Packers of flat furniture and shelving stack long, strapped cartons by hand, two people to a carton. They need a six-axis floor robot with a carton gripper that takes cartons from a conveyor and builds stacks all round itself. Each carton lies on a flat bed with nothing free beneath it. Each stack is one carton wide, with free floor on both sides.

The robot is sold through dealers, who also offer the arm for loading jobs where the tool must point in any direction. Its tool face must therefore follow ISO 9409-1-160-6-M10. A dealer's fitter must be able to change any axis motor without taking the arm apart, and a 2-tonne forklift must be able to move the arm. Halls are dusty, at 10 to 40 °C, and work two shifts. They supply three-phase 400 V and air at 6 bar. The control cabinet is a separate purchase.

The maker builds handling machinery, with machining, welding and fitting in house and castings bought in. Tooling for any one part may cost at most €15,000, and two fitters with a hoist assemble each robot.

| Need | Target or limit |
|---|---|
| Volume | 200 a year |
| Works cost, without cabinet | €30,000 |
| Payload, gripper included | 180 kg |
| Reach to wrist centre | 2,900 mm |
| Turning range | full circle, no dead sector |
| Carton | 2,020 × 456 (±5) × 190 mm, 30 kg |
| Force on any face of a carton | at most 1,000 N |
| Widest skewed or burst carton that the gripper must lift clear of | 1,300 mm |
| Stack, centred 2.2 m from the robot's axis | from 200 to 1,800 mm above the floor |
| Output | 240 cartons an hour |
| Arm alone | at most 1,500 kg |
| Floor taken by the fixed part | 1.7 m square |

# The design

**Where the wrist has to go**

I start at the top of the stack. The last carton must pass 200 mm above its place, so its underside is at 1,810 mm. With 330 mm from that underside to the tool flange and 230 mm on to the A5 axis, the wrist centre is at 2,370 mm.

I give the arm a shoulder 350 mm out and 750 mm up, a 1,250 mm link and a 1,300 mm forearm. Together they reach 2,900 mm. Bolted to the floor, this arm would have to bend A5 about 118° to point the tool down over the stack, but the gripper meets the forearm at about 92°. On a 1,000 mm pedestal A5 needs only 72°. The lowest carton then takes A2 to 83° from upright, inside its 90° limit.

A four-axis arm with levelling rods would be simpler for stacking, but it can't tilt the tool for the dealers' other jobs. I choose an open six-axis chain.

**The shoulder and what hangs on it**

Fully stretched, the load alone, centred at the carton's mid-height, puts 180 × 9.81 × 3.02 m = 5.3 kN m on A2. With the arm's own mass I estimate 10.4 kN m. Holding that through a 214:1 reducer at 84% efficiency takes a 58 N m motor and a reducer rated well above 7,000 N m. The cost aim rules this out, so A2 gets a counterbalance.

A steel spring rising from 27 to 39 kN over the 224 mm stroke would be compressed some 730 mm, plus its solid length. I use a hydraulic cylinder with two 0.75-litre nitrogen accumulators, inside covers about 620 mm long. The 60 mm bore less the 36 mm rod leaves 18 cm². At 218 bar, with the link level, that pulls 39 kN on a 191 mm lever, or 7.4 kN m. At the worst angle A2 still holds an estimated 4.9 kN m. A 30 N m motor gives 30 × 214 × 0.84 = 5.39 kN m.

With the counterbalance empty, the A2 brake alone must hold the arm. One of 50 N m would give 50 × 214 = 10.7 kN m against 10.4. The estimate may well be more than 3% out, and the loaded arm could then fall. I take a brake of 65 N m, which holds 65 × 214 = 13.9 kN m, a third more than the load; weighing the arm must still confirm the 10.4. In a stop the gear's losses add to the brake, so the reducer feels up to 13.9 / 0.84 = 16.6 kN m, against the 2.5 × 7,000 = 17.5 kN m that it bears for a moment. Those 5% don't settle it: the brake's greatest torque must be had from its maker.

A3 settles the outer arm. It holds at most an estimated 4,150 N m, against 24 × 214 × 0.84 = 4,310 N m. Two wrist motors of 14 kg each, placed at the wrist, would add 28 × 9.81 × 1.3 = 357 N m, more than A3 has left. All three therefore sit behind the elbow, where they also help to balance the forearm. The forearm, extension and wrist castings are aluminium A356. The base, column and link arm are ductile iron, where mass costs the drives less and stiffness matters.

A1 lifts nothing and only accelerates. A1 and A3 share one motor, and the three wrist axes share another, which keeps the cost and the dealers' spares down.

**Three drives through one forearm**

A 20 mm shaft runs inside a 35 mm tube, which runs inside a 50 mm tube. The middle motor drives the shaft directly, and toothed belts bring the outer two motors onto the tubes. The A3 input shaft crosses the forearm above them. Both it and the outer tube are 50 mm in diameter, so I set the A4 line 55 mm below A3 and keep 5 mm between them.

Each pulley shaft has two bearings of its own and a jaw coupling to its motor. Four screws free a motor, and the belt keeps its tension.

At the wrist, mitre gears and two more belts carry the motion to A5 and A6. With all 180 kg at the carton's mid-height, A5 sees 1,766 N × 0.465 m = 820 N m, against 1,200. The same load hangs 0.95 m ahead of the A4 reducer's face, which makes 1.7 kN m of tilt. That reducer therefore has two crossed roller bearings, and the other five have ordinary main bearings.

**More than one turn**

A fixed stop and a dog both take up width, so they can't allow a full circle. My dog pushes a loose block along a curved channel, which gives ±185°. In a crash the block's polyethylene core is crushed between steel plates. I estimate the stretched arm at 3,100 kg m²; at 86°/s it brings ½ × 3,100 × 1.5² = 3.5 kJ, and the core should take 3.7 kJ.

The harness rolls round the base in two corrugated conduits, then runs through the column and the hollow link arm.

**Holding a carton by its sides**

Suction cups would have to seal across straps, and forks find no gap under the carton. I grip the long sides with four rubber-faced jaws, 1,060 mm apart along the carton. They end 10 mm above its underside.

Long cylinders alone would give the opening but no exact position, so I split the work. Two carriages travel 500 mm each, and short clamps do the gripping. The near clamps push 750 N each to the end of their stroke and form the datum. The far ones are regulated to 400 N, so each side of the carton feels 800 N. At a friction of 0.6 the four pads hold 4 × 400 × 0.6 = 960 N, against a weight of 294 N. The far clamps have 9 mm of stroke left for narrow cartons.

The frame is sawn T-slot profile, which needs no tooling.

**Making 200 a year**

Dies for parts this size would break the tooling limit. Sand casting suits the volume and gives hollow sections. It asks for draft, walls of about 12 mm, 4 mm of stock on machined faces, and core openings that are plugged later. Both A5 bores in the fork are cut in one set-up, so they line up. The base cover is vacuum-formed ABS and the counterbalance's covers are rotationally moulded HDPE, both from cheap moulds. Reducers, motors, bearings, belts and gears are bought. The sawn ends of the long profiles and the milled rims can cut a hand, so they are filed before the parts reach the fitters.

The pedestal is welded from 120 × 8 mm square tube. Its 30 mm top carries 2 mm of stock and is faced after welding, because the heat pulls it out of flat. With a 50 N m brake on A2, an emergency stop might tilt the foot with 49 kN m. The 65 N m brake stops the arm harder and raises this to 49 × 65 / 50 = 64 kN m at worst, an estimate still to be tested. The worst of the eight M24 bolts then takes about 47 kN. The whole machine's weight resists only 1,982 × 9.81 × 0.575 = 11 kN m, so the pedestal must be anchored. The pull on its eight M16 anchors and on the floor has yet to be worked out.

**Assembly and service**

The order is pedestal, base, column, link arm, counterbalance, forearm, wrist, rear drives, harness and gripper. Gears and all but one of the pulleys are pressed onto their shafts on the bench, and the last pulley slides on at the robot. The fitters need a hoist for the large groups. Two steel pockets on the column take the forks, with 132 × 74 mm clear in each. The arm must be propped before the A2 or A3 motor comes off, and the tool before a wrist motor does, since the brake goes with the motor. For A2, the arm must also be tied down against the counterbalance's pull, and the oil drained first.

**Check against the brief**

- **Volume:** not shown. The processes suit 200 a year, but the hours of machining and fitting have to be worked out.
- **Works cost and tooling:** not costed; this must be done before release, against €30,000 and €15,000 a part. The counterbalance, shared motors, sand castings and stock profiles serve it.
- **Payload, 180 kg:** to be tested. On estimated masses the motors have only 4% spare on A3 and 10% on A2, so the arm must be weighed and their heating over a cycle worked out. Stiffness is to be tested too.
- **Reach:** met, 2,900 mm.
- **Full circle:** met, 370° against 360°.
- **Carton and side force:** met within the ±5 mm, 800 N a side against 1,000, provided that the near clamps close first. Missed for a carton bulged past 476 mm, which could feel their full 2 × 750 = 1,500 N; they must be regulated to under 500 N each. Grip on dusty card is to be tested.
- **Skewed or burst carton:** met, the jaws open to about 1,500 mm against 1,300.
- **Stack height:** met. The gripper's corner hooks hang 149 mm below the carton, screw heads included, leaving 51 mm at the lowest layer.
- **Output:** to be tested. Two half-turns of A1 at full speed take 4.2 s of the 15 s allowed for a carton.
- **Arm mass:** met, 1,278 kg against 1,500.
- **Floor:** met, 1,390 mm across the feet and about 1,490 mm the other way with the cable bend, against 1,700.
- **Tool face:** met, with six M10 threads on a 160 mm circle, a 100 mm recess and a 10 mm pin.
- **Motor change:** met by the layout, with four screws and two plugs each.
- **Forklift:** not shown. The mass is under 2 tonnes, but its distance from the mast has to be checked against the truck's load chart; balance on the forks is to be tested.
- **Supply:** met, 400 V and 6 bar.
- **Dust and two shifts:** to be tested, once the life of reducers, bearings and belts is worked out.
- **10 to 40 °C:** to be tested on the counterbalance. A switch stops the drives below 110 bar, and a valve opens at 330.

Some weak spots remain, and all stay open. The A1 stop misses its need. It has only 6% in hand for the arm, and falls short once the motor's rotor is counted: at about 7.5 kg and 100 mm across, it adds ½ × 0.0094 × 314² = 0.46 kJ. The core, which is renewed after a crash, must be lengthened until a crush test shows that it surely stops both, and its channel with it, so that the ±185° remain. At 165 mm instead of 120 it should take 3.7 × 165 / 120 = 5.1 kJ, but the channel's ends then come close to the screws of the conduits' track, and the A1 zero gauge must move with the gate. That corner of the base has to be laid out anew. The A2 buffers catch an overrun at set-up speed; a crash at full speed means a repair. Here too a need is missed: they and their lugs must be made to stop the loaded arm from full speed too, perhaps at the cost of some of the 7° left beyond the lowest carton. The energy of arm and rotor, the length over which a stop can take it, and the force on the lugs and on the column's horn have to be worked out. A3 has the same buffers and needs the same sums. The hose arm cuts A5 to 80° over part of A6's turn; the top of the stack takes 72°, and the control must bar the rest. The corner hooks also hang beside the pick-up bed, which must be narrower than 1,910 mm across the carton; the buyer must be asked for its width.

The model that follows doesn't have the longer A1 stop or the stronger A2 stops yet. It can't be released until both are settled, the other open points are closed and the arm has been weighed to confirm the A2 brake.

design.py (build123d, millimetres) builds the pieces and their assembly, and ends with product, the parts list, where each made piece names the folder of its shop programs. Its other words: bodies: what moves as one, the first standing still; joins: how the copies of a body hold; joints: a tree, each at 0 in the pose drawn; stops: copies that meet at the end of a range; loops: pins that close a linkage; couples: gears, screws, belts and cables; followers: pushed along until they touch; cables: drawn only; order: each copy with the way it comes from, and how far; show: about six seconds of the product at work; stands: false if it is held, hung or bolted down; mounted: what a wall, door or bench holds; pushed: stays until it is moved on; yearly: how many are made in a year; spec: the ratings, loads, sizes and flows of such a product; drives: what moves each axis; tools: tool points with their payload. Part 1 of 6:

FILE: design.py
"""Six-axis palletizing robot of 180 kg payload and 2,900 mm reach, on its pedestal, with a carton gripper."""

import math
from bisect import bisect
from collections import defaultdict, namedtuple
from contextlib import contextmanager
from functools import cache, partial
from itertools import accumulate

from build123d import *


# ---------------------------------------------------------------- Axes
SHOULDER_OUT, SHOULDER_UP = 350, 750
LINK_LENGTH, FOREARM_LENGTH, FOREARM_DROP, FLANGE_OUT = 1250, 1300, 55, 230
# A2 counts from upright and A3 from square to the link arm; the controller reads them 90 less and 90 more.
POSE = {"A1": 8, "A2": 30, "A3": -10, "A4": 0, "A5": 70, "A6": 15}
RANGE = {"A1": (-185, 185), "A2": (-56, 90), "A3": (-209, 65), "A4": (-350, 350), "A5": (-125, 125), "A6": (-350, 350)}
OVERRUN = 2  # degrees from a software limit to its buffer
STOCK = 4  # on the machined faces of castings

# ---------------------------------------------------------------- Standard parts
PITCH = {3: 0.5, 4: 0.7, 5: 0.8, 6: 1, 8: 1.25, 10: 1.5, 12: 1.75, 16: 2, 20: 2.5, 24: 3}
TAP_DRILL = {3: 2.5, 4: 3.3, 5: 4.2, 6: 5, 8: 6.8, 10: 8.5, 12: 10.2, 16: 14, 20: 17.5, 24: 21}
CLEARANCE = {3: 3.4, 4: 4.5, 5: 5.5, 6: 6.6, 8: 9, 10: 11, 12: 13.5, 16: 17.5, 24: 25}
HEAD = {3: 5.5, 4: 7, 5: 8.5, 6: 10, 8: 13, 10: 16, 12: 18, 16: 24, 20: 30, 24: 36}
BEARINGS = {"6004": (20, 42, 12), "6007": (35, 62, 14), "6010": (50, 80, 16), "6704": (20, 27, 4), "6907": (35, 55, 10), "6820": (100, 125, 13)}
SEAL_SUNK = 0.4  # a ball bearing's seals lie so far under its faces
NEEDLES = {"HK2016": (20, 26, 16), "HK3516": (35, 42, 16)}
PIVOTS = {"GE35": (35, 55, 20, 25, 47), "GE40": (40, 62, 22, 28, 53)}  # ISO 12240-1: bore, outside, width of the outer and of the inner ring, sphere
SHAFT_SEALS = {f"{bore}x{outside}": (bore, outside, wide) for bore, outside, wide in ((20, 26, 4), (20, 30, 7), (20, 35, 7), (35, 47, 7), (100, 120, 8))}
PORTS, PORT_SEAL, SPOT_FACE = {10: (1, 10, 16), 12: (1.5, 12, 18), 18: (1.5, 14, 26)}, 1.5, 1  # ISO 9974-1 by thread: pitch, stud's length, outside of the bonded seal
OIL_PLUG, OIL_PLUG_FACE = (16, 12, 1.5), 28  # DIN 908 M16x1.5: thread, length, pitch; and the milled face that its ring seals on
KEYS = {20: (6, 6, 3.5), 22: (6, 6, 3.5), 32: (10, 8, 5), 35: (8, 5, 2.5), 50: (8, 5, 2.5)}  # DIN 6885 by shaft, low keys in the tubes: wide, high, seat depth
KEY_LENGTH, PLUG_KEYS = 20, {20: 28, 32: 50}  # in tight hubs; and by shaft in the pinions that plug on, where the flanks bear 42 MPa at peak torque
CIRCLIPS = {20: (19, 24.2, 1.2), 35: (34, 41.8, 1.75), 50: (47, 57.2, 2)}  # DIN 471 by shaft: groove, outside, thick
CIRCLIP_SIZES = {20: 20, 35: 36, 50: 50}  # the thin tubes of 35 take the next size, for its shallow groove
BORE_CLIP = (36, 44.5, 1.75)  # DIN 472 for a bore of 42: inside, groove, thick
SHIMS, GEAR_SHIM = {20: 28, 35: 45, 50: 62}, 1  # DIN 988 by shaft: outside. A gear's shims are chosen in steps of 0.05, from the measured housing and the gear's etched distance
# A retainer clamps a bearing's outer ring in an aluminium seat, out of which the ring stands by RING_PROUD
Retainer = namedtuple("Retainer", "bore outside circle screws screw")
RETAINERS = {"Tube retainer": Retainer(73, 112, 100, 4, 5), "Pulley retainer": Retainer(36, 56, 94, 2, 5), "Bush retainer": Retainer(56, 92, 79, 4, 5), "Swing retainer": Retainer(119, 149, 138, 6, 4)}
RETAINER_THICK, RING_PROUD = 2.5, 0.2
WASHERS = {5: (5.3, 15, 1), 6: (6.4, 18, 1.6), 24: (25, 44, 4)}  # ISO 7093 on plastics, ISO 7089 for M24: bore, outside, thick
PLAY, SLIP, LARGE_SLIP = 0.06, 0.04, 0.1  # off a running shaft, off a turned spigot, off a spigot in a large milled bore
PUSH = 0.02  # play of a shaft that plugs into a keyed hub, and of a pin that a screw holds
PRESS, CUP_PRESS = 0.03, 0.09  # interference of keyed steel hubs (honed or ground to 0.007 either way, on h6 shafting), and of thin cups and plugs
LEAD, GROUND_LEAD = 0.8, 0.5  # lead-in chamfers, cut and ground
BUFFER_D, BUFFER_HIGH, BUFFER_STUD, PAD_D, PAD_HIGH = 50, 36, 10, 25, 6
GAUGE_PINS, NOTCH_D = {"A1": 22, "A2": 52, "A3": 40, "A4": 10, "A5": 40}, 3

# ---------------------------------------------------------------- Drives
Motor = namedtuple("Motor", "name flange thick body corner length spigot circle screw shaft reach rotor rated peak kilowatts brake")
MAIN_MOTOR = Motor("Main", 190, 16, 184, 192, 285, 180, 215, 12, 32, 58, 100, 24, 68, 4.7, 36)  # flange IEC 60072 FF215
SHOULDER_MOTOR = MAIN_MOTOR._replace(name="Shoulder", length=325, rated=30, peak=80, kilowatts=5.7, brake=65)  # the next longer stack of that frame
WRIST_MOTOR = Motor("Wrist", 150, 12, 146, 144, 210, 130, 165, 10, 22, 40, 76, 9, 24, 2.3, 12)  # flange IEC 60072 FF165
GEAR_EFFICIENCY, GEAR_OVERLOAD = 0.84, 2.5
MOTOR_RPM, MOTOR_KEY_FROM, PLUG_HIGH, PLUG_APART, PLUG_BACK = 3000, 4, 22, 22, 25
# A reducer's output face is z = 0; its flange lies from `near` to `far` behind that.
Reducer = namedtuple("Reducer", "flange body length near far circle screws screw output out_circle out_screw bore ratio rated")
REDUCERS = {
    "A1": Reducer(480, 400, 170, 80, 120, 444, 16, 16, 340, 290, 16, 50, 209, 7000),
    "A2": Reducer(395, 340, 150, 40, 70, 368, 16, 12, 290, 250, 16, 50, 214, 7000),
    "A3": Reducer(325, 284, 120, 30, 55, 305, 16, 12, 240, 170, 16, 38, 214, 4400),
    "A4": Reducer(212, 180, 85, 20, 36, 196, 12, 8, 150, 120, 10, 68, 180, 1300),
    "A5": Reducer(196, 166, 72, 32, 46, 181, 12, 8, 140, 90, 12, 36, 163, 1200),
    "A6": Reducer(196, 166, 72, 20, 35, 181, 12, 8, 140, 122, 8, 36, 98, 750),
}
R1, R2, R3, R4, R5, R6 = REDUCERS.values()
# O-rings (bore, cord) that close the oil rooms inside their screw circles; each groove is a fifth shallower than its cord.
FACE_RINGS, CASE_RINGS, MOTOR_RING, GROOVE = {"A1": (250, 4), "A2": (200, 4)}, {"A2": (335, 3), "A3": (279, 3)}, (183, 2), 0.8
INPUT_SEAL, INPUT_SEAL_Y, FILLER_R, SUMP_R, SUMP_BOSS = (50, 72, 8), -88, 110, 120, 12  # the seal is DIN 3760
# The wrist and its load overhang A4, whose reducer so has two crossed roller bearings where the others have angular-contact balls: their bore and width, and the room behind them
CROSSED_ROLLERS = {"A4": (134, 16, 6)}
PILOT, NOSE = 5, 10  # a carrier sits so deep in its recess, and stands so far out of its case
Mitre = namedtuple("Mitre", "module teeth face hub back")
LARGE_MITRE, SMALL_MITRE = Mitre(3, 28, 16, 52, 70), Mitre(2.5, 24, 12, 38, 48)
SPIRAL = 20  # degrees; so little that the teeth's thrust is out of mesh in both directions
PRESSURE_RING = 4  # steel under the heads of reducer screws that would sink into aluminium
PULLEY_TEETH, PULLEY_D, PULLEY_RIM, PULLEY_LONG, BELT_WIDE, BELT_THICK = 48, 75.2, 82, 26, 20, 1.5  # HTD 5M
ROLLER_D, ROLLER_CORE, ROLLER_THROW, ROLLER_GRIP = 32, 26, 6, 18
# By a belt's centres: its length, how far along its eccentric roller stands, and how far that bows the belt to stretch it by a thousandth.
BELTS = {160: (560, 80, 9), 205: (650, 100, 10), 295: (840, 145, 39)}

# ---------------------------------------------------------------- Cables
HOSE_D, TRUNK_D, SIGNAL_D, POWER_D, RESOLVER_D, SENSOR_D = 20, 22, 18, 12, 8, 5
TRUNKS = {-1: HOSE_D, 0: TRUNK_D, 1: SIGNAL_D}  # by their place in a clamp
CLAMP_OUT, TRUNK_OUT, TRUNK_APART, COIL_AT, COIL_R = 30, 58, 26, (270, 380), 230
# Round A1 the harness rolls in two corrugated conduits, one inside the other's bend, between a holder on the base and one under the column
Conduit = namedtuple("Conduit", "d bundle out")  # `out`: from the holder's seat to its middle
TRUNK_CONDUIT, LEAD_CONDUIT = Conduit(54.5, 46, 44), Conduit(34.5, 27, 92)
# Where each cable lies in its conduit: out from A1, and in toward the bend
TRUNK_LAY, LEAD_LAY, SENSOR_LAY = {-1: (-10, -8), 0: (0, 11), 1: (10, -8)}, {1: (6, -4), -1: (6, 6.5)}, (0, 10)
LOOP_R, LOOP_BEND, LOOP_APEX, LOOP_SAG = 351, 58, 29, 16
HOLDER_AT, HOLDER_LONG, HOLDER_WALL, HOLDER_FOOT, HOLDER_SCREWS = 143, 32, 3.5, (40, 72, 6), [(0, -26), (0, 26)]
LINER_R, LINER_THICK, LINER_ARC, LINER_SCREW_R, LINER_TABS, LINER_TAB = (318, 376), 3, 89, 285, (-65, 65), 26

# ---------------------------------------------------------------- Pedestal
PEDESTAL_WIDE, PEDESTAL_HIGH = 1150, 1000
TUBE, TUBE_WALL, TUBE_CORNER, LEG_CAP = 120, 8, 12, 5
TOP_WIDE, TOP_THICK, TOP_HOLE = 1000, 30, 400
LEG_AT, LEG_LONG, RAIL_LONG = (PEDESTAL_WIDE - TUBE) / 2, PEDESTAL_HIGH - TOP_THICK, PEDESTAL_WIDE - 2 * TUBE
WEB_WIDE, WEB_HIGH, WEB_THICK, WEB_X, WEB_Y, WEB_CORNER = 540, LEG_LONG - 2 * TUBE, 12, -170, 485, 110
WEB_SLOTS = [(-15, 550, 460, 40), (-15, 350, 460, 14), (-150, 165, 190, 58), (90, 165, 200, 58), (-130, 60, 140, 70), (90, 60, 200, 70)]
WEB_FIXTURE = [(235, 30), (120, 700)]  # screws hold the web here while its edges are broken
GUSSET, GUSSET_THICK, GUSSET_CROP = 140, 8, 12
FOOT_LEG, FOOT_WALL, FOOT_LONG, FOOT_AT, FOOT_SCREW_Z, ANCHOR_APART, ANCHOR_OUT = 100, 16, 140, 380, 76, 80, 55
FOOT_PAD = (20, 60)
TOP_SEAT, TOP_STOCK, TOP_FIXTURE = 960, 2, 420  # the base's seat is faced once the pedestal is welded
LOCATOR_D, LOCATOR_R, LOCATOR_DEEP, LOCATOR_HIGH = 16, 405, 20, 16

# ---------------------------------------------------------------- Base (z from the mounting face)
A1_FACE = 325
A1_SEAT = A1_FACE - R1.far
FOOT_R, FOOT_HIGH, FOOT_RELIEF, NICHE_R, BOLT_R, BOLT_SEAT = 460, 105, 3, 425, 432, 45
BOLT_ANGLES = [side * angle for side in (1, -1) for angle in (22, 42, 138, 158)]
COVER_R, COVER_TOP_R, COVER_TOP, COVER_WALL, COVER_GAP, COVER_SCREW_Z = 414, 386, 313, 4, 1, 120
COVER_LEAN = math.degrees(math.atan2(COVER_R - COVER_TOP_R, COVER_TOP - FOOT_HIGH))
RIM_HIGH, TROUGH_FLOOR, TOWER_R, BASE_RIBS = 135, 18, 246, 8
FOOT_WAIST, WAIST_FROM = 6, 52  # the foot is set back between the pairs of bolts, from that angle on
# Trailing stop of A1. The dog enters the channel by a gate and drives the block against the far gate, where its polyethylene core is crushed between two steel plates:
# 32 x 64 x 120 at 30 MPa, shortened by two fifths, takes 3.7 kJ at 61 to 100 kN (28 kN m at most); the stretched arm and the motor's rotor bring 4.0 kJ, so the core is still too short
# The core slides in a milled track, with 0.5 a side. The cast skin holds 1.5: the plates clear it by 2.5 a side, 3 below and 6 above, the dog by 4 a side in the gates.
STOP_AT, STOP_R, STOP_WIDE, STOP_GATE, STOP_WALLS, STOP_FLOOR, STOP_TOP = 25, 279, 56, 32, (243, 316), 247, 320
BLOCK_WIDE, BLOCK_HIGH, BLOCK_ARC, STOP_PLATE, GATE_ARC = 32, 75, 12.5, (51, 68, 10), 6
TRACK_WIDE, TRACK_DEEP, STOP_PLATE_LIFT = BLOCK_WIDE + 1, 8, 3
DOG_WIDE, DOG_HIGH, DOG_ARC, DOG_SEAT, DOG_SCREWS = 24, 56, 9, 2, (-6.9, -2.3, 2.3, 6.9)
SLIDER_ARC = BLOCK_ARC + math.degrees(math.atan2(STOP_PLATE[2], STOP_R - STOP_PLATE[0] / 2))
STOP_ARC = RANGE["A1"][1] + OVERRUN - 180 + DOG_ARC + 2 * SLIDER_ARC
BOX_X, BOX_Y, BOX_Z = -440, 88, 135
BOX_WIDE, BOX_HIGH, BOX_DEEP, BOX_WALL, BOX_FLOOR, BOX_PORT, BOX_PORT_AT = 170, 240, 150, 6, 8, 64, 75
BOX_SCREWS = [(x, y) for x in (-74, 74) for y in (-109, 109)]
LID_THICK, SOCKET_WINDOW, SOCKET_AT, DATA_HOLE, AIR_HOLE, AIR_AT = 4, (36, 112), -35, 25, 21, 75
GASKET_THICK, GASKET_STOP, EARTH_AT = 2, (6.4, 12, 1.6), (44, 74)  # ISO 7089 washers in the gasket's holes limit its squeeze to a fifth
GROMMET_D = BOX_PORT - 4
BOX_VENT_AT, BOX_VENT = 58, (14, 65)
BOX_PILLAR, VENT_SEAT, VENT_FACE, VENT_WALL = 18, 116, 22, 8  # the vent and the plug seal on a spot face, over a boss inside
MOTOR_ENTRY = [(0, 11, TRUNK_D), (-9, -16, POWER_D), (9, -16, POWER_D)]  # x, y and diameter of each cable in a port
DATA_ENTRY = [(14, 11, SIGNAL_D), (-12, 10, HOSE_D), (-9, -16, RESOLVER_D), (9, -16, RESOLVER_D), (0, -4, SENSOR_D)]
BOARD_WIDE, BOARD_HIGH, BOARD_THICK, BOARD_AT, BOARD_LIFT = 120, 110, 1.6, -38, 10
BOARD_PLUGS = {"data": (-33, 43), "A1": (-40, -36), "A2": (-19, -36), "arm": (21, -36)}
BOARD_HOLES = [(x, y) for x in (-53, 53) for y in (-48, 48)]

# ---------------------------------------------------------------- Column (x ahead, y along A2)
PLATE_R, PLATE_LIP, PLATE_UNDER, PLATE_TOP = 430, 314, 324, 344
WELL_R, WALL, HUB_WALL, A1_WAY_Z = 175, 12, 40, 490
A2_FACE, BARREL_R, BARREL_FROM, BARREL_TO, MOUTH_R = -15, 235, -38, 305, 175
REAR_X, REAR_WINDOW = -470, (85, 470, 150, 190)
REAR_LID = [(-30, 348, 10), (200, 348, 10), (188, 615, 60), (-18, 615, 60)]
REAR_LID_SCREWS = [(-8, 370), (178, 370), (0, 555), (170, 555)]
# x, y from and to, z from and to, fullness, height of the widest line
SWEEP_ROWS = [
    (REAR_X, -35, 205, 250, 635, 5, 345), (-330, -35, 228, 250, 645, 5, 345), (-150, -35, 256, 250, 692, 4.5, 345), (0, -35, 274, 250, 780, 4.5, 345),
    (150, -35, 284, 250, 888, 5, 380), (280, -34, 286, 270, 955, 5, 520), (380, -33, 282, 345, 955, 4.5, 660), (460, -30, 272, 490, 915, 4.5, 720),
    (535, -20, 255, 632, 850, 4.5, 745),
]
TRUNNION_X, TRUNNION_Y, TRUNNION_Z, LUG_GAP, LUG_THICK, PIN_SEAT, PIVOT_DEEP = -350, -265, 630, 150, 44, 66, 40
SIDE_Y = TRUNNION_Y - LUG_GAP - LUG_THICK
SIDE_WALL = [(-445, 385, 20), (-400, 690, 30), (-312, 690, 30), (-222, 578, 30), (-40, 578, 20), (55, 385, 10)]
TRAY_TOP, TRAY_FLOOR, CABLE_X, CABLE_Z, HARNESS_Z = 425, PLATE_TOP + 2, -330, 412, 452
TRAY_RIBS, TRAY_RIB = [(-205, 424), (0, 405)], 20  # x and top of the ribs that tie the outer trunnion lug to the hub
COLUMN_BOSSES = [(-20, 273, 625), (-150, 250, 625)]
POCKET_WIDE, POCKET_HIGH, POCKET_WALL, POCKET_LONG, POCKET_Z, POCKET_SCREWS, POCKET_ACCESS = 180, 90, 8, 460, 545, 120, 25
POCKET_BAR = (16, 64, 440)  # spreads the screws' pull over the pocket's wall
POCKET_NEAR_X, POCKET_FAR_X, POCKET_FAR_Y = -190, -45, 292
A2_STOP_ANGLE, A2_STOP_R, A2_STOP_HALF, A2_STOP_Y = 129, 258, 7, -70
A2_HORN_R = A2_STOP_R + BUFFER_D / 2

# ---------------------------------------------------------------- Counterbalance (z along the rod, from the trunnions)
CAN_FLAT, CAN_CORNER, CAN_WALL, CAN_FROM, CAN_TO, CAP_TO, CAN_EDGE, CAN_HOLE, CAN_SCREW = 140, 36, 4, 20, 378, 240, 16, 50, 28
YOKE_THICK, YOKE_HALF, TRUNNION_D, TRUNNION_DEEP = 70, CAN_FLAT - CAN_WALL - 0.4, 35, 45
CAN_SEAM, SEAM_WIDE, SEAM_DEEP, GAUGE_WINDOW, FILLING_HOLE, LEAD_HOLE = 52, 6, 1, 56, 40, 12
# 18 cm2 pull 27 kN at 150 bar with the link arm upright, and 39 kN (7.4 kN m) at 218 bar with it level.
# The accumulators hold 1.5 l of nitrogen at 130 bar, and so keep 0.2 l of oil beside the 0.4 l that the piston sweeps.
# A quick stroke is adiabatic: a healthy unit stays between 125 bar (rising after a rest, 10 C) and 283 bar (lowering, 55 C).
SWITCH_BAR, RELIEF_BAR = 110, 330
BORE_D, BARREL_D, COLLAR_D, ROD_D, PISTON_LONG, PISTON_BEHIND = 60, 80, 92, 36, 32, 712
BARREL_BACK, BARREL_FRONT, CAP_DEEP, ROD_SEAL = -229, 60, 10, (46, 20)
WIPER, BREATHER = (44, 4), (25, 3)  # outside and thickness; the length of rod that passes the wiper never leaves the can
PISTON_COLLAR, ROD_GROOVE, ROD_GROOVE_AT, BACK_UP = (48, 14), (31.2, 5.6), 4, 1.4  # the O-ring between piston and rod seals in a plain bore, ahead of the thread
PISTON_D, PISTON_SEAL, PISTON_SEAL_AT, GUIDE_BAND, GUIDE_BANDS = BORE_D - 0.4, (50, 8), -19.5, (57, 5.6), (-29, -8.6)  # root and width of each groove, and where it begins
HEAD_WIDE, HEAD_HIGH, HEAD_THICK, GAUGE_AT = 110, 220, 70, 70
ACCUMULATOR_D, ACCUMULATOR_LONG, ACCUMULATOR_AT = 124, 140, 82
HEAD_FRONT = YOKE_THICK / 2 + HEAD_THICK
EYE_R, EYE_LONG, EYE_THICK, EYE_PIN = 40, 80, 40, 40

# ---------------------------------------------------------------- Link arm (z from A2 to A3)
LINK_WALL, LINK_PARTING, HEAD_R, RECESS_R, CUP_R, CUP_RIM, CUP_BACK = 12, -240, 138, 106, 230, -70, -196
A2_SEAT, A3_FACE, HEAD_WALL = A2_FACE - R2.far, -215, 35
# z, x from and to, y from and to
LINK_ROWS = [(*row, (9, 9), LINK_PARTING) for row in [
    (-125, -282, 176, -335, -125), (-20, -272, 184, -378, -110), (100, -208, 184, -413, -104), (200, -154, 176, -434, -108), (320, -127, 163, -448, -124),
    (500, -113, 150, -455, -152), (700, -107, 140, -450, -180), (900, -107, 131, -431, -203), (1050, -116, 130, -406, -213), (1150, -131, 135, -386, -215),
    (LINK_LENGTH + HEAD_R, -HEAD_R, HEAD_R, -364, -215),
]]
HEEL_X, HEEL_Z, HEEL_R, HEEL_FACE, HEEL_TIP, CLEVIS = -195, -35, 70, -345, 25, 44
LINK_PADS = [(32, 165, -438), (8, 1020, -422)]  # x, z, y of the face
LINK_BOSSES, LINK_BOSS_Y = [(x, z) for x in (-56, 92) for z in (475, 625)], -460
LINK_THREADS = [(x, LINK_BOSS_Y, z) for x, z in LINK_BOSSES] + [(x + aside, y, z) for x, z, y in LINK_PADS[1:] for aside in (-45, 45)]
LINK_PORT_Z, LINK_PORT_Y, LINK_PORT_D = 850, -190, 40
LINK_CLAMPS = [(20, -226, 170), (0, -238, 1100)]  # seats of the harness clamps inside; the lower one lies so far up that A2 bends the trunks on 5 diameters or more
HARNESS_BAR, HARNESS_BAR_SCREWS, HARNESS_BAR_END = (30, 10), (-80, -30), 15  # the bracket that bears the lower clamp is screwed on in the mouth
HARNESS_BAR_X, HARNESS_BAR_Y, HARNESS_BAR_Z = LINK_CLAMPS[0]
A3_STOP_R, A3_STOP_HALF, A3_STOP_Y, A3_LUG_Y, A3_HORN_Y, A3_NIB_R = 200, 6, -180, -162, -204, 179

# ---------------------------------------------------------------- Forearm (x from A3 to the wrist)
ARM_WALL, MOTOR_FACE, MOTOR_PITCH, A3_MOTOR_Y = 12, -185, 160, 124
MOTOR_PLATE = (176, 520, 45, 20)  # wide, high, corner, thick
ARM_REAR, ARM_FRONT, ARM_FLANGE_D, ARM_SPIGOT, ARM_CIRCLE = MOTOR_FACE + MOTOR_PLATE[3], 520, 268, 210, 246
A3_SEAT, A3_BOSS_R = A3_FACE + R3.far, 170
# x, z from and to, y from and to, fullness
ARM_ROWS = [(*row, 0) for row in [
    (-150, -311, 201, -85, 85, 5), (-90, -298, 192, -100, 100, 4.2), (0, -270, 168, -114, 114, 3.2), (150, -228, 125, -124, 124, 2.6),
    (300, -198, 88, -126, 126, 2.2), (420, -183, 73, -124, 124, 2), (505, -178, 68, -123, 123, 2),
]]
BULKHEAD, BULKHEAD_THICK = -58, 25  # thick enough to feed the bosses on it
PULLEY_SEAT = 2 * BEARINGS["6004"][2] + 31  # each pulley shaft runs in two bearings, with a spacer between them
PORT_X, PORT_Y, PORT_D, PORT_BOSS, PORT_LEAN = 300, 132, 80, 108, 15
MOTOR_PAD, MOTOR_PAD_ROOT = 196, 60
SPLITTER_X, SPLITTER_Z, PAD_CORE = 275, 108, (60, 26)
ARM_BOSS, ARM_RIBS = (210, 108, 52), [(-55, 114), (-112, 104)]  # on the far side; x and y of each rib's crest
EXTENSION, EXTENSION_D, EXTENSION_BORE, TUBE_D, TUBE_SPIGOT, TUBE_CIRCLE, TUBE_FLANGE = 200, 228, 200, 234, 142, 170, 18
COUPLING_D, COUPLING_HUB, SPIDER, SPIDER_BORE, CLAWS = 55, 20, 18, 27, 4  # backlash-free jaw coupling, size 24, short hubs
STEADIES = (250, 620)  # bearings between the A6 shaft and the A5 tube, which lift its whirling speed over 10,000 rpm
MOTOR_DOWELS = [(74, 125), (-74, -35)]
A5_REAR_BELT, A4_REAR_BELT = -91, -60  # front ends of the rear pulleys

# ---------------------------------------------------------------- Wrist (from its centre; x along A4, y along A5)
A4_FACE, A4_PIN_ANGLE = -485, 18
FORK_REAR = A4_FACE + R4.far
SKIRT_D, SKIRT_BORE, SKIRT_LONG, SKIRT_OVER = 242, 224, 30, 20  # the housing's skirt reaches over the fork
HOUSING_LONG = FOREARM_LENGTH + FORK_REAR + SKIRT_OVER - ARM_FRONT - EXTENSION
HOUSING_FACE, HOUSING_WALL = FOREARM_LENGTH + A4_FACE - ARM_FRONT - EXTENSION, 20
FORK_ROWS = [(*row, 0) for row in [
    (FORK_REAR - STOCK, -110, 110, -110, 110, 2), (-385, -110, 110, -107, 107, 2.1), (-300, -116, 117, -100, 100, 2.6), (-200, -124, 134, -95, 95, 3.6),
    (-110, -126, 146, -91, 91, 4.5), (-30, -126, 148, -89, 89, 5),
]]
FORK_WALL, FORK_FLAT, FORK_GAP, CHEEK_R, THROAT, THROAT_FLANK = 12, 141, 105, 101, 158, 109
CASE_X, CASE_R, CASE_WALL, CASE_FLOOR, CASE_RIM, CASE_TOP, COVER_SKIN = -290, 85, 13, -115, -140, -193, 5
A5_CROSS, A6_CROSS, FORK_BULKHEAD = -295, -205, -382
BUSH_FLANGE, BUSH_THICK, BUSH_CIRCLE, BUSH_SPIGOT, BUSH_FROM = 134, 8, 122, 96, 70
INNER_BELT, OUTER_BELT = -CASE_FLOOR + BUSH_THICK, 154  # where the pulleys begin, out from the A4 line
ROLLER_POSTS = {"Roller spacer": BUSH_THICK, "Roller collar": OUTER_BELT + CASE_RIM, "Roller post": OUTER_BELT - INNER_BELT}
BLOCK_FLANGE, BLOCK_BODY = [(-100, 24), (-66, 66), (66, 66), (88, 24)], 58  # the flange laps the gear room's window by 8 or more
BLOCK_SCREWS, BLOCK_DOWELS = [(x, z) for x in (-50, 50) for z in (-57, 57)], [(-20, -57), (10, 57)]
A5_FACE, SWING_HALF, SWING_R, NOSE_R, SWING_BULKHEAD = 95, 102, 94, 101, 112
SWING_WALL, SUPPORT_FACE, TRUNNION_PILOT = 42, -94, 104  # the wall that the A5 carrier's screws reach 28 into, and the support bearing's outer face
SUPPORT_FITS = -0.02, 0.05  # interference of that bearing: g6 on the trunnion, which pushes into its standing inner ring, and P7 in the aluminium
A5_GAUGE_R, A5_NIB_Y = 116, 100
FORK_SCREWS, HOUSING_DRAIN = [(-126, -22), (-126, 22)], (-45, 50)  # screws that close the accessory threads; angle and place of the plug
FLANGE_D, FLANGE_THICK, FLANGE_CIRCLE, FLANGE_RECESS, FLANGE_PIN = 200, 30, 160, 100, 10  # ISO 9409-1-160-6-M10
A6_FACE = FLANGE_OUT - FLANGE_THICK
A5_SEAT, A6_SEAT = A5_FACE + R5.near, A6_FACE - R6.far

# ---------------------------------------------------------------- Gripper (z up from the flange, x along the carton)
CARTON, CARTON_TOP, CARTON_OUT = (2020, 456, 190), -140, 200
ADAPTER = (360, 350, 20)
PROFILE_WIDE, PROFILE_HIGH, PROFILE_CORE, SLOT_MOUTH, SLOT_DEEP = 40, 80, 6.8, 8.2, 12.5  # T-slot profile, slot 8; screw heads bear on the slots' floors
BEAM_X, BEAM_LONG, SPINE_Y, END_BAR_Y = 450, 1920, 110, 915
SPINE_LONG, FRAME_TOP = 2 * BEAM_X - PROFILE_WIDE, -ADAPTER[2]
FRAME_Z = FRAME_TOP - PROFILE_HIGH / 2
GUIDE_LONG, GUIDE_Y, GUIDE_HIGH, GUIDE_HOLES = 700, 565, 30, [(0, y) for y in (-330, -210, -90, 90, 210, 330)]  # profile rail, size 20
SADDLE, BLOCKS_APART = (70, 180, 15), 110  # two blocks on each rail take the jaws' pitch and the cylinder's yaw as forces of 1 kN
CARRIAGE, CARRIAGE_Y, CARRIAGE_STROKE = (1140, 60, 20), 314, 500
CARRIAGE_Z = FRAME_TOP + GUIDE_HIGH + SADDLE[2]
POST_X, POST_LONG, MOUNT = 530, 260, (110, 60, 15)
CLAMP_BODY, CLAMP_YOKE, CLAMP_GAP, CLAMP_STROKE = (110, 60, 48), 12, 6, 30
# The near clamps run at 6 bar to the end of their stroke, and are the carton's datum; the far ones, regulated to 3.2 bar, press it against them.
# Four rubber pads at 400 N hold 960 N by friction, over three times the carton's weight. A rod lock holds each carriage against its two clamps
CLAMP_NEWTONS, CLAMP_TRAVEL, PAD_BITE = {"near": 750, "far": 400}, {"near": CLAMP_STROKE, "far": 21}, 0.5
ROD_LOCK_NEWTONS, ROD_LOCK_LONG = 1000, 60  # it lies in the cylinder's head
JAW_WIDE, JAW_HIGH, JAW_THICK, JAW_LIFT, JAW_PAD = 130, 150, 5, 10, (120, 135, 8)  # a jaw ends JAW_LIFT above what the carton lies on
PUSHER_X, PUSHER_Z, PUSHER_D, BRACKET_WIDE, BRACKET_THICK = 300, 74, 46, 80, 12
HOOK_LEG, HOOK = (25, 20, 445), (70, 30, 8)
# The hose arm bears the hose over the far carriage's track. y and z of its underside, from the foot to the top
HOSE_ARM, HOSE_ARM_WIDE, HOSE_ARM_THICK, HOSE_ARM_BEND = [(134, -28), (188, -28), (274, 58), (450, 58), (450, 190)], 50, 8, 10
HOSE_ARM_SCREWS, HOSE_ARM_CLAMP_Z = [(-14, 146), (14, 146)], 170

# ---------------------------------------------------------------- Frames of the links
WAYS = {"+X": (1, 0, 0), "-X": (-1, 0, 0), "+Y": (0, 1, 0), "-Y": (0, -1, 0), "+Z": (0, 0, 1), "-Z": (0, 0, -1)}


def facing(way, x=0, y=0, z=0):
    """The place at (x, y, z) whose z axis points that way."""
    return Plane((x, y, z), WAYS["+Y" if "X" in way else "+X"], WAYS[way]).location


def polar(radius, angle):
    return radius * math.cos(math.radians(angle)), radius * math.sin(math.radians(angle))


def ring(circle, count, start=0):
    return [polar(circle / 2, start + 360 * k / count) for k in range(count)]


def point(frame, *at):
    return [round(v, 4) for v in (frame * Pos(*at)).position]


def direction(frame, way):
    return [round(v, 7) for v in ((frame * Pos(*WAYS.get(way, way))).position - frame.position).normalized()]


FLOOR = Location()
BASE = Pos(0, 0, PEDESTAL_HIGH)
COLUMN = BASE * Rot(0, 0, POSE["A1"])
LINK = COLUMN * Pos(SHOULDER_OUT, 0, SHOULDER_UP) * Rot(0, POSE["A2"], 0)
ARM = LINK * Pos(0, 0, LINK_LENGTH) * Rot(0, POSE["A3"], 0)
FORK = ARM * Pos(FOREARM_LENGTH, 0, -FOREARM_DROP) * Rot(POSE["A4"], 0, 0)
SWING = FORK * Rot(0, POSE["A5"], 0)
TOOL = SWING * Pos(FLANGE_OUT, 0, 0) * Rot(POSE["A6"], 0, 0) * Rot(0, -90, 0)
PULL = (COLUMN.inverse() * LINK * Pos(HEEL_X, 0, HEEL_Z)).position - Vector(TRUNNION_X, 0, TRUNNION_Z)
BALANCER = COLUMN * Plane((TRUNNION_X, TRUNNION_Y, TRUNNION_Z), (0, 1, 0), PULL).location


def shoulder(way, y=0):
    return facing(way, SHOULDER_OUT, y, SHOULDER_UP)


def trunnion(way, y=0):
    return facing(way, TRUNNION_X, y, TRUNNION_Z)


def heel(way, y=0):
    return facing(way, HEEL_X, y, HEEL_Z)


def elbow(way, y=0):
    return facing(way, 0, y, LINK_LENGTH)


def in_line(way, x=0, up=0):
    """On the A4 line of the forearm, or so far above it."""
    return facing(way, x, 0, up - FOREARM_DROP)


def rear_belt(x, up):
    """On the A4 line, with x toward the motor above or below it."""
    return in_line("-X", x) * Rot(0, 0, math.copysign(90, -up))


def roller_centre(apart):
    _, along, bow = BELTS[apart]
    return Vector(along, (PULLEY_D + ROLLER_D) / 2 + BELT_THICK - bow)


def roller_pivot(apart):
    return Pos(roller_centre(apart) - (ROLLER_THROW, 0))


def flank(axis, radius, angle, side):
    """On the radial face of a stop lug, looking along its path."""
    return axis * Rot(0, 0, angle) * facing("+Y" if side > 0 else "-Y", radius)


# ---------------------------------------------------------------- Plain solids
def outline(corners):
    """A face through (x, y) corners; a third number rounds that corner."""
    edges, ends = [], []
    for before, here, after in zip([corners[-1], *corners], corners, [*corners[1:], corners[0]]):
        at = Vector(*here[:2])
        if len(here) < 3:
            ends.append((at, None, at))
            continue
        back, on = ((Vector(*other[:2]) - at).normalized() for other in (before, after))
        half = math.radians(back.get_angle(on)) / 2
        run = here[2] / math.tan(half)
        ends.append((at + back * run, at + (back + on).normalized() * here[2] * (1 / math.sin(half) - 1), at + on * run))
    for (start, middle, end), following in zip(ends, [*ends[1:], ends[0]]):
        if middle is not None:
            edges.append(Edge.make_three_point_arc(start, middle, end))
        edges.append(Edge.make_line(end, following[0]))
    face = Face(Wire(edges))
    return face if face.normal_at().Z > 0 else -face


def oblong(wide, high, corner=0, x=0, y=0):
    return outline([(x + u * wide / 2, y + v * high / 2, corner)[:3 if corner else 2] for u, v in ((-1, -1), (1, -1), (1, 1), (-1, 1))])


def teardrop(radius, other, apart):
    """Round at the origin and `apart` along x, with straight flanks between."""
    lean = math.degrees(math.acos((radius - other) / apart))
    way = math.copysign(1, apart)
    a, b, c, d = Vector(*polar(radius, lean)), Vector(*polar(radius, -lean)), Vector(*polar(other, -lean)) + (apart, 0), Vector(*polar(other, lean)) + (apart, 0)
    return Face(Wire([Edge.make_three_point_arc(a, (-way * radius, 0), b), Edge.make_line(b, c), Edge.make_three_point_arc(c, (apart + way * other, 0), d), Edge.make_line(d, a)]))


def sector(inner, outer, start, end, round_ends=False):
    a, b, c, d = polar(outer, start), polar(outer, end), polar(inner, end), polar(inner, start)
    middle, half = (inner + outer) / 2, (outer - inner) / 2
    tips = [Vector(*polar(middle, angle)) + Vector(*polar(half, angle + turn)) for angle, turn in ((end, 90), (start, -90))]
    ends = [Edge.make_three_point_arc(p, tip, q) if round_ends else Edge.make_line(p, q) for p, tip, q in ((b, tips[0], c), (d, tips[1], a))]
    return Face(Wire([Edge.make_three_point_arc(a, polar(outer, (start + end) / 2), b), ends[0], Edge.make_three_point_arc(c, polar(inner, (start + end) / 2), d), ends[1]]))


def prism(face, start, end, at=FLOOR):
    return at * Solid.extrude(Pos(0, 0, start) * face, (0, 0, end - start))


def rod(d, start, end, at=FLOOR):
    return at * Solid.make_cylinder(d / 2, abs(end - start), Plane.XY.offset(min(start, end)))


def spun(corners, at=FLOOR):
    """A solid of revolution through (radius, z) corners."""
    return at * Solid.revolve(Plane.XZ * outline(corners), 360, Axis.Z)


def boss(d, deep, at, lean=5):
    """A cast boss whose face lies at that place; it widens toward its root."""
    return spun([(0, 0), (d / 2, 0), (d / 2 + deep * math.tan(math.radians(lean)), -deep), (0, -deep)], at)


def tapered(faces, at=FLOOR):
    """A solid with straight flanks through (face, z) sections."""
    return at * Solid.make_loft([(Pos(0, 0, z) * face).outer_wire() for face, z in faces], ruled=True)


# ---------------------------------------------------------------- Sculpted solids
def section(x, y0, y1, z0, z1, fullness, mid, slope, steps):
    """The outline across x. Fullness 2 is an ellipse and 9 nearly square; both halves lean in from `mid` by the draft."""
    y, half, edges = (y0 + y1) / 2, (y1 - y0) / 2, []
    for high, power in zip((z1 - mid, z0 - mid), fullness):
        lean = min(slope * abs(high), 0.6 * half)
        turns = [k * math.pi / 400 for k in range(401)]
        rise = [abs(math.sin(t)) ** (2 / power) if 0 < k < 400 else 0 for k, t in enumerate(turns)]
        fine = [(x, y + (half - lean * r) * math.copysign(abs(math.cos(t)) ** (2 / power), math.cos(t)), mid + high * r) for t, r in zip(turns, rise)]
        run = [0, *accumulate(math.dist(a, b) for a, b in zip(fine, fine[1:]))]
        spots = [(bisect(run, s := run[-1] * k / steps) - 1, s) for k in range(1, steps)]
        between = [[a + (b - a) * (s - run[i]) / (run[i + 1] - run[i]) for a, b in zip(fine[i], fine[i + 1])] for i, s in spots]
        ways = [Vector(0, -lean, way * high).normalized() * (run[-1] / steps) for way in (1, -1)]
        edges.append(Edge.make_spline([Vector(*p) for p in (fine[0], *between, fine[-1])], ways, parameters=list(range(steps + 1)), scale=False))
    return Wire(edges)


def barrel_end(row, radius):
    """Rows that close an end as a barrel about z."""
    x, y0, y1, z0, z1, fullness, mid = row
    shares = (1, 0.99, 0.97, 0.93, 0.87, 0.8, 0.7, 0.6, 0.5, 0.4, 0.3, 0.2)
    return [(x - radius * (1 - math.sqrt(1 - f * f)), y0 * f, y1 * f, mid + (z0 - mid) * (1 - math.sqrt(1 - f * f) / 4), z1, fullness, mid) for f in shares]


def even(rows, count):
    """Rows at even steps, on curves that pass through the given ones and never overshoot them."""
    flat = [(*r[:5], *(r[5] if isinstance(r[5], tuple) else (r[5], r[5])), r[6]) for r in rows]
    steps = [math.hypot(b[0] - a[0], max(abs(v - u) for u, v in zip(a[1:5], b[1:5]))) for a, b in zip(flat, flat[1:])]
    rates = [[(v - u) / h for u, v in zip(a, b)] for a, b, h in zip(flat, flat[1:], steps)]
    slopes = [rates[0], *([2 * p * q / (p + q) if p * q > 0 else 0 for p, q in zip(a, b)] for a, b in zip(rates, rates[1:])), rates[-1]]
    out = []
    for i in range(count):
        s, k = i * sum(steps) / (count - 1), 0
        while k < len(steps) - 1 and s > steps[k]:
            s, k = s - steps[k], k + 1
        t, h = s / steps[k], steps[k]
        r = [(1 + 2 * t) * (1 - t) ** 2 * a + t * (1 - t) ** 2 * h * p + t * t * (3 - 2 * t) * b + t * t * (t - 1) * h * q
             for a, b, p, q in zip(flat[k], flat[k + 1], slopes[k], slopes[k + 1])]
        out.append((*r[:5], (r[5], r[6]), r[7]))
    return out


def sculpted(rows, wall=0, barrel=0, draft=2, steps=12, count=20, at=Plane.XY):
    """A smooth solid along x through rows of sections; with `wall`, the room inside it."""
    def slope(k, i):
        a, b = rows[max(k - 1, 0)], rows[min(k + 1, len(rows) - 1)]
        return (b[i] - a[i]) / (b[0] - a[0])

    rows = [(r[0], *(r[i] + wall * math.hypot(1, slope(k, i)) * (1 if i % 2 else -1) for i in range(1, 5)), *r[5:]) for k, r in enumerate(rows)]
    rows = even([*rows[:-1], *barrel_end(rows[-1], barrel)] if barrel else rows, count)
    steep = [min(math.hypot(1, max(abs(slope(k, 1)), abs(slope(k, 2)))), 4) for k in range(count)]
    return Solid.make_loft([at * section(*row, math.tan(math.radians(draft)) * s, steps) for row, s in zip(rows, steep)])


# ---------------------------------------------------------------- Machined features
# Each lies under its place, whose z axis points out of the metal.
Bore = namedtuple("Bore", "name at d depth lead", defaults=[LEAD])
Pocket = namedtuple("Pocket", "name at face depth")
Drilling = namedtuple("Drilling", "name at d depth thread thread_depth through reamed fine", defaults=[0, 0, False, False, 0])
Turned = namedtuple("Turned", "outside inside grooves threads", defaults=[(), (), ()])
FEATURES = defaultdict(list)


def bearing_seat(size):
    """Diameter (N7) and depth of a ball bearing's seat."""
    return BEARINGS[size][1] - 0.02, BEARINGS[size][2]


def faced(name, at, d, stock=STOCK + 2):
    """A round face, cut down to that place."""
    return Bore(name, at * Pos(0, 0, stock), d, stock, 0)


def flat(name, at, face, stock=STOCK + 2):
    return Pocket(name, at * Pos(0, 0, stock), face, stock)


def tapped(name, at, size, depth, through=False, fine=0):
    """A coarse thread, or one of that `fine` pitch."""
    return Drilling(name, at, size - fine if fine else TAP_DRILL[size], depth if through else depth + 2.5 * (fine or PITCH[size]), size, depth, through, fine=fine)


def drilled(name, at, d, depth):
    return Drilling(name, at, d, depth, through=True)


def cutter(feature):
    """The room that a feature leaves."""
    if isinstance(feature, Pocket):
        return prism(feature.face, -feature.depth, 0, feature.at)
    r, floor = feature.d / 2, -feature.depth
    if isinstance(feature, Bore):
        wall = [(r + feature.lead, 0), (r, -feature.lead)] if feature.lead else [(r, 0)]
    elif feature.thread and not feature.through:
        wall = [(feature.thread / 2, 1), (feature.thread / 2, -feature.thread_depth), (r, -feature.thread_depth)]
    else:
        r, floor = (feature.thread or feature.d) / 2, floor - feature.through
        wall = [(r, 1)]
    return spun([(0, wall[0][1]), *wall, (r, floor), (0, floor)], feature.at)


def machine(piece):
    """Cuts a piece's seats, then its holes, from the part that is being built."""
    for feature in FEATURES[piece]:
        if not isinstance(feature, Drilling):
            add(cutter(feature), mode=Mode.SUBTRACT, clean=False)
    if holes := [cutter(feature) for feature in FEATURES[piece] if isinstance(feature, Drilling)]:
        add(holes, mode=Mode.SUBTRACT, clean=False)


def stepped(start, *steps, inside=False):
    """The (diameter, z) outline of steps (diameter, z of its end), with a lead-in on every edge that stands out."""
    way, out = (-1 if inside else 1), []
    for k, (d, end) in enumerate(steps):
        for other, z, toward in ((k - 1, start, 1), (k + 1, end, -1)):
            proud = d and (not 0 <= other < len(steps) or way * (d - steps[other][0]) > 3 * LEAD)
            out += [(d - 2 * way * LEAD, z), (d, z + toward * LEAD)][::toward] if proud else [(d, z)]
        start = end
    return out


def revolved(shape):
    """A turned piece's solid, with its grooves (diameter from and to, z from and to)."""
    inside = shape.inside or [(0, shape.outside[0][1]), (0, shape.outside[-1][1])]
    solid = spun([(d / 2, z) for d, z in [*shape.outside, *inside[::-1]]])
    for d0, d1, z0, z1 in shape.grooves:
        solid = solid.cut(spun([(d0 / 2, z0), (d1 / 2, z0), (d1 / 2, z1), (d0 / 2, z1)]))
    return solid


# ================================================================ Castings
def cover_radius(z):
    return COVER_R - (z - FOOT_HIGH) * math.tan(math.radians(COVER_LEAN))


def stop_track(wide, arc, round_ends=False):
    return sector(STOP_R - wide / 2, STOP_R + wide / 2, -arc, arc, round_ends)


@cache
def base_casting():
    rim = cover_radius(FOOT_HIGH) - COVER_WALL - 0.3, cover_radius(RIM_HIGH) - COVER_WALL - 0.3
    seat, bore = A1_SEAT + STOCK, R1.body / 2 - STOCK
    with BuildPart() as casting:
        with BuildSketch(Plane.XZ):
            add(outline([
                (TOWER_R - 22, -STOCK), (TOWER_R + 14, -STOCK), (TOWER_R + 20, FOOT_RELIEF), (NICHE_R - 50, FOOT_RELIEF), (NICHE_R - 44, -STOCK),
                (FOOT_R, -STOCK), (FOOT_R - 2, BOLT_SEAT, 12), (NICHE_R - 3, FOOT_HIGH, 5), (rim[0], FOOT_HIGH), (rim[1], RIM_HIGH),
                (rim[1] - 16, RIM_HIGH), (rim[0] - 14, FOOT_HIGH - 6, 10), (FOOT_R - 24, BOLT_SEAT - 4, 8), (FOOT_R - 24, TROUGH_FLOOR, 10),
                (TOWER_R - 4, TROUGH_FLOOR, 12), (TOWER_R, seat), (bore, seat), (bore, A1_SEAT - 36, 4), (TOWER_R - 22, A1_SEAT - 70, 20),
            ]))
        revolve()
        for turn in (WAIST_FROM, WAIST_FROM + 180):
            with BuildSketch(Plane.XZ.rotated((0, 0, turn))):
                add(outline([(FOOT_R - FOOT_WAIST, -STOCK - 1), (FOOT_R + 5, -STOCK - 1), (FOOT_R + 5, FOOT_HIGH - 10), (NICHE_R + 3 - FOOT_WAIST, FOOT_HIGH - 10), (FOOT_R - 2 - FOOT_WAIST, BOLT_SEAT, 12)]))
            revolve(revolution_arc=180 - 2 * WAIST_FROM, mode=Mode.SUBTRACT)
        for k in range(BASE_RIBS):  # they end short of the harness loop
            add(prism(outline([(TOWER_R - 12, 10), (305, 10), (TOWER_R - 12, 170)]), -7, 7, Rot(0, 0, 360 * (k + 0.5) / BASE_RIBS) * facing("-Y")))
        add(prism(oblong(2 * (BOX_Y + 84), FOOT_HIGH - 2 + STOCK, 6, 0, (FOOT_HIGH - 2 - STOCK) / 2), BOX_X, BOX_X + 26, facing("+X")))  # seat of the junction boxes
        for angle in BOLT_ANGLES:
            pocket = Rot(0, 0, angle) * Pos(NICHE_R, 0)
            add(tapered([(oblong(68, 100, 20, -12), 6), (oblong(64, 96, 20, -12), BOLT_SEAT + STOCK + 2)], pocket))
            add(tapered([(oblong(88, 70, 25, 20), BOLT_SEAT + STOCK), (oblong(92, 74, 27, 20), RIM_HIGH + 1)], pocket), mode=Mode.SUBTRACT)
        add(prism(oblong(400, 300), BOX_X - 40, BOX_X, facing("+X")), mode=Mode.SUBTRACT)
        for side in (1, -1):
            add(rod(BOX_PORT, 0, 70, facing("+X", BOX_X, side * BOX_Y, BOX_Z - BOX_PORT_AT)), mode=Mode.SUBTRACT)
        inner, outer = STOP_WALLS
        with BuildSketch(Plane.XZ.rotated((0, 0, STOP_AT - STOP_ARC - GATE_ARC))):  # the stop channel and its gates
            add(outline([(TOWER_R - 10, 150), (TOWER_R - 4, 150), (inner + 14, 190), (inner + 14, STOP_FLOOR - 20, 8), (outer, STOP_FLOOR - 18, 6), (outer, STOP_TOP, 2),
                         (inner, STOP_TOP, 2), (inner, 195), (TOWER_R - 10, 195)]))
        revolve(revolution_arc=2 * (STOP_ARC + GATE_ARC))
        for wide, arc in ((STOP_WIDE, STOP_ARC), (STOP_GATE, STOP_ARC + 2 * GATE_ARC)):
            add(prism(stop_track(wide, arc), STOP_FLOOR, STOP_TOP + 5, Rot(0, 0, STOP_AT)), mode=Mode.SUBTRACT)
    return casting.part


BASE_DRAINS = ring(700, 4, 45)
STOP_TRACK = Rot(0, 0, STOP_AT) * Pos(0, 0, STOP_FLOOR - TRACK_DEEP)
FEATURES["Base"] += [
    faced("foot", facing("-Z"), 2 * FOOT_R + 40),
    faced("reducer seat", Pos(0, 0, A1_SEAT), R1.flange + 3),
    Bore("reducer bore", Pos(0, 0, A1_SEAT), R1.body, 44),
    flat("stop track", STOP_TRACK, stop_track(TRACK_WIDE, STOP_ARC - SLIDER_ARC + BLOCK_ARC, True), TRACK_DEEP + 2),
    *[flat("bolt seats", Rot(0, 0, angle) * Pos(NICHE_R, 0, BOLT_SEAT), oblong(86, 68, 24, 20)) for angle in BOLT_ANGLES],
    *[drilled("drains", Pos(x, y, TROUGH_FLOOR), 7, TROUGH_FLOOR + STOCK) for x, y in BASE_DRAINS],
]


@cache
def make_base():
    with BuildPart() as base:
        add(base_casting())
        machine("Base")
    return base.part

def column_barrel():
    return spun([(0, A2_FACE - PILOT - STOCK), (R2.output / 2 + 14, A2_FACE - PILOT - STOCK), (R2.output / 2 + 20, A2_FACE + 4, 4), (BARREL_R - 24, A2_FACE + 4, 6),
                 (BARREL_R - 20, BARREL_FROM, 4), (BARREL_R, BARREL_FROM, 8), (BARREL_R, 150, 600), (BARREL_R - 22, BARREL_TO, 28), (0, BARREL_TO)], shoulder("+Y") * Rot(0, 0, 110))


@cache
def column_outside():
    with BuildPart() as outside:
        add(sculpted(SWEEP_ROWS, draft=0))
        split(bisect_by=Plane.XY.offset(PLATE_UNDER + 2))
        add(spun([(0, PLATE_UNDER), (WELL_R, PLATE_UNDER), (WELL_R + 14, 1000), (0, 1000)], Rot(0, 0, -90)), mode=Mode.SUBTRACT)
        add(rod(2 * BARREL_R - 30, -60, 10, shoulder("+Y")), mode=Mode.SUBTRACT)
        add(column_barrel())
        floor, hub = A1_FACE + HUB_WALL + STOCK, A1_FACE - PILOT - STOCK
        add(spun([(0, hub), (WELL_R + 10, hub), (WELL_R + 18, PLATE_UNDER), (PLATE_R - 22, PLATE_UNDER, 4), (PLATE_R - 18, PLATE_LIP), (PLATE_R, PLATE_LIP),
                  (PLATE_R - 1, PLATE_TOP - 8, 6), (PLATE_R - 40, PLATE_TOP), (WELL_R + 50, PLATE_TOP, 20), (WELL_R - 6, floor, 10), (0, floor)]))
        add(prism(oblong(70, 20, 0, 0, PLATE_R - 9), PLATE_LIP, PLATE_TOP - 8))  # where the gate is cut off
        add(tapered([(outline([(-385, -20, 20), (-310, -275, 90), (-120, -400, 150), (130, -370, 60), (250, -20, 20)]), PLATE_TOP - 10),
                     (outline([(-462, -20, 20), (-452, SIDE_Y + 4, 50), (-120, SIDE_Y + 1, 150), (50, SIDE_Y + 12, 60), (150, -20, 20)]), TRAY_TOP)])
            .cut(rod(2 * WELL_R + 24, 0, 500)))  # tray under the counterbalance
        add(prism(outline(SIDE_WALL), -SIDE_Y - LUG_THICK, -SIDE_Y + 3, facing("-Y")))
        add(spun([(0, TRUNNION_Y + LUG_GAP), (52, TRUNNION_Y + LUG_GAP, 6), (50, 0, 8), (0, 0)], trunnion("+Y") * Rot(0, 0, 90)))
        for side in (1, -1):
            add(boss(56, 75, facing("+Y", POCKET_FAR_X + side * POCKET_SCREWS, POCKET_FAR_Y + STOCK, POCKET_Z)))
        add(rod(STILT_D, -5, STILT_LONG, STILT))  # the column lies on it to be bored, and then it is milled away
        add(prism(sector(BARREL_R - 1, A2_HORN_R, A2_STOP_ANGLE - A2_STOP_HALF, A2_STOP_ANGLE + A2_STOP_HALF), 30, BUFFER_D / 2 - A2_STOP_Y, shoulder("-Y")))  # horn for the A2 buffers
        add(prism(outline([(BARREL_R - 12, 41), (A2_HORN_R - 3, 41), (A2_HORN_R - 3, 0, 20), (BARREL_R - 12, -90)]), -28, 28, shoulder("-Y") * Rot(0, 0, A2_STOP_ANGLE) * facing("-Y")))
        add(boss(84, 28, COLUMN_PORT))
        for spot in COLUMN_BOSSES:
            add(boss(22, 24, facing("+Y", *spot), 10))
        for x, y in ((-70, 135), (70, 135), (0, 34)):  # the column stands on these to have its hub milled
            add(boss(20, 26, Pos(SHOULDER_OUT + x, y, SHOULDER_UP + BARREL_R + 7), 14))
    return outside.part


@cache
def column_room():
    with BuildPart() as room:
        add(sculpted([(REAR_X + 20, *SWEEP_ROWS[0][1:]), *SWEEP_ROWS[1:-1]], WALL, draft=0))
        split(bisect_by=Plane.XY.offset(PLATE_TOP + 4))
        add(spun([(0, 0), (WELL_R + 9, 0), (WELL_R + 14 + WALL, 1000), (0, 1000)], Rot(0, 0, -90)), mode=Mode.SUBTRACT)
        add(spun([(0, -100), (BARREL_R - 3, -100), (BARREL_R - 3, 150, 600), (BARREL_R - 23, BARREL_TO), (0, BARREL_TO)], shoulder("+Y")), mode=Mode.SUBTRACT)  # the core follows the barrel's taper
        add(rod(118, -100, 400, trunnion("+Y") * Rot(0, 0, -90)), mode=Mode.SUBTRACT)
        add([rod(50, -42, 0, facing("+Y", POCKET_FAR_X + side * POCKET_SCREWS, POCKET_FAR_Y, POCKET_Z)) for side in (1, -1)], mode=Mode.SUBTRACT)
        add(prism(oblong(*REAR_WINDOW[2:], 40, *REAR_WINDOW[:2]), REAR_X - 10, REAR_X + 30, facing("+X")))
        seat = A2_FACE + HUB_WALL + STOCK
        add(spun([(0, -60), (MAIN_MOTOR.spigot / 2 - STOCK, -60), (MAIN_MOTOR.spigot / 2 - STOCK, seat), (142, seat, 4), (160, seat - 18, 8), (BARREL_R - 17, seat - 18, 14),
                  (BARREL_R - 17, 150, 500), (BARREL_R - 35, BARREL_TO - 22, 14), (MOUTH_R, BARREL_TO - 18, 5), (MOUTH_R, BARREL_TO + 10), (0, BARREL_TO + 10)], shoulder("+Y")))
        add(rod(76, 170, 270, shoulder("-Y", 205) * Rot(0, 0, 228) * facing("+X")))  # way of the A2 leads
        add(rod(70, WELL_R - 20, WELL_R + 60, Rot(0, 0, 168) * facing("+X", 0, 0, A1_WAY_Z)))  # way of the A1 leads
        add(rod(COLUMN_PORT_D, -45, 10, COLUMN_PORT))
    return room.part


@cache
def column_casting():
    with BuildPart() as casting:
        add(column_outside())
        add(column_room(), mode=Mode.SUBTRACT)
        add(tapered([(outline([(-372, -42, 14), (-310, -285, 75), (-120, -390, 140), (110, -362, 50), (215, -42, 14)]), TRAY_FLOOR),
                     (outline([(-444, -42, 14), (-432, SIDE_Y + 42, 36), (-120, SIDE_Y + 39, 140), (35, SIDE_Y + 48, 50), (124, -42, 14)]), TRAY_TOP + 1)])
            .cut(rod(2 * WELL_R + 8, 0, 500), *[prism(oblong(TRAY_RIB, 1000, 0, x), 0, top) for x, top in TRAY_RIBS]), mode=Mode.SUBTRACT)
        add(rod(360, -480, -390, facing("+X", 0, TRUNNION_Y + 10, 552)) & Solid.make_box(200, 370, 200, Plane((-500, SIDE_Y + LUG_THICK + 4, 300))), mode=Mode.SUBTRACT)  # saddle for the can
        add(prism(outline([(-40, TRAY_TOP + 6), (150, PLATE_TOP + 8, 200), (300, PLATE_TOP + 6), (300, TRAY_TOP + 6)]), 190, -SIDE_Y - LUG_THICK - 1, facing("-Y")), mode=Mode.SUBTRACT)
        add(rod(MAIN_MOTOR.spigot - 2 * STOCK, 300, 400), mode=Mode.SUBTRACT)
        for radius, start in ((45, 1), (48, 40)):  # way of the spindle and the inner pin
            add(prism(teardrop(radius, radius + 2, 60), start, 300, trunnion("+Y") * Rot(0, 0, -90)), mode=Mode.SUBTRACT)
        add(rod(PIN_SEAT + 4, TRUNNION_Y + LUG_GAP + LUG_THICK + STOCK, 5, trunnion("+Y")), mode=Mode.SUBTRACT)
        add(prism(oblong(130, 150, 30, CABLE_X + 12, 105), 315, 360), mode=Mode.SUBTRACT)  # harness slot
        add(prism(oblong(100, 50, 20, CABLE_X, CABLE_Z), -10, 60, facing("-Y")), mode=Mode.SUBTRACT)
        add(prism(oblong(78, 86, 22, CABLE_X, HARNESS_Z), -SIDE_Y - 75, -SIDE_Y + 10, facing("-Y")), mode=Mode.SUBTRACT)
    return casting.part


COLUMN_PORT, COLUMN_PORT_D = facing("+Y", -400, 228, 410), 60
TRUNNION_LUGS = {"outer": trunnion("-Y", SIDE_Y), "inner": trunnion("+Y", TRUNNION_Y + LUG_GAP + LUG_THICK)}
A2_GAUGE = shoulder("-Y", -83) * Rot(0, 0, A2_STOP_ANGLE) * facing("+X", A2_HORN_R)
DOG = Rot(0, 0, STOP_AT + 180) * facing("-Z", z=PLATE_UNDER + DOG_SEAT)
STILT, STILT_D, STILT_LONG = facing("+Y", POCKET_FAR_X - POCKET_SCREWS, POCKET_FAR_Y + STOCK, POCKET_Z), 24, PLATE_R + 1 - POCKET_FAR_Y - STOCK
COLUMN_DRAINS, BARREL_DRAINS = [(x, y) for x in (-180, -60, 60) for y in (-300, 345)] + [(290, -240), (350, -120)], ring(336, 6, 30)
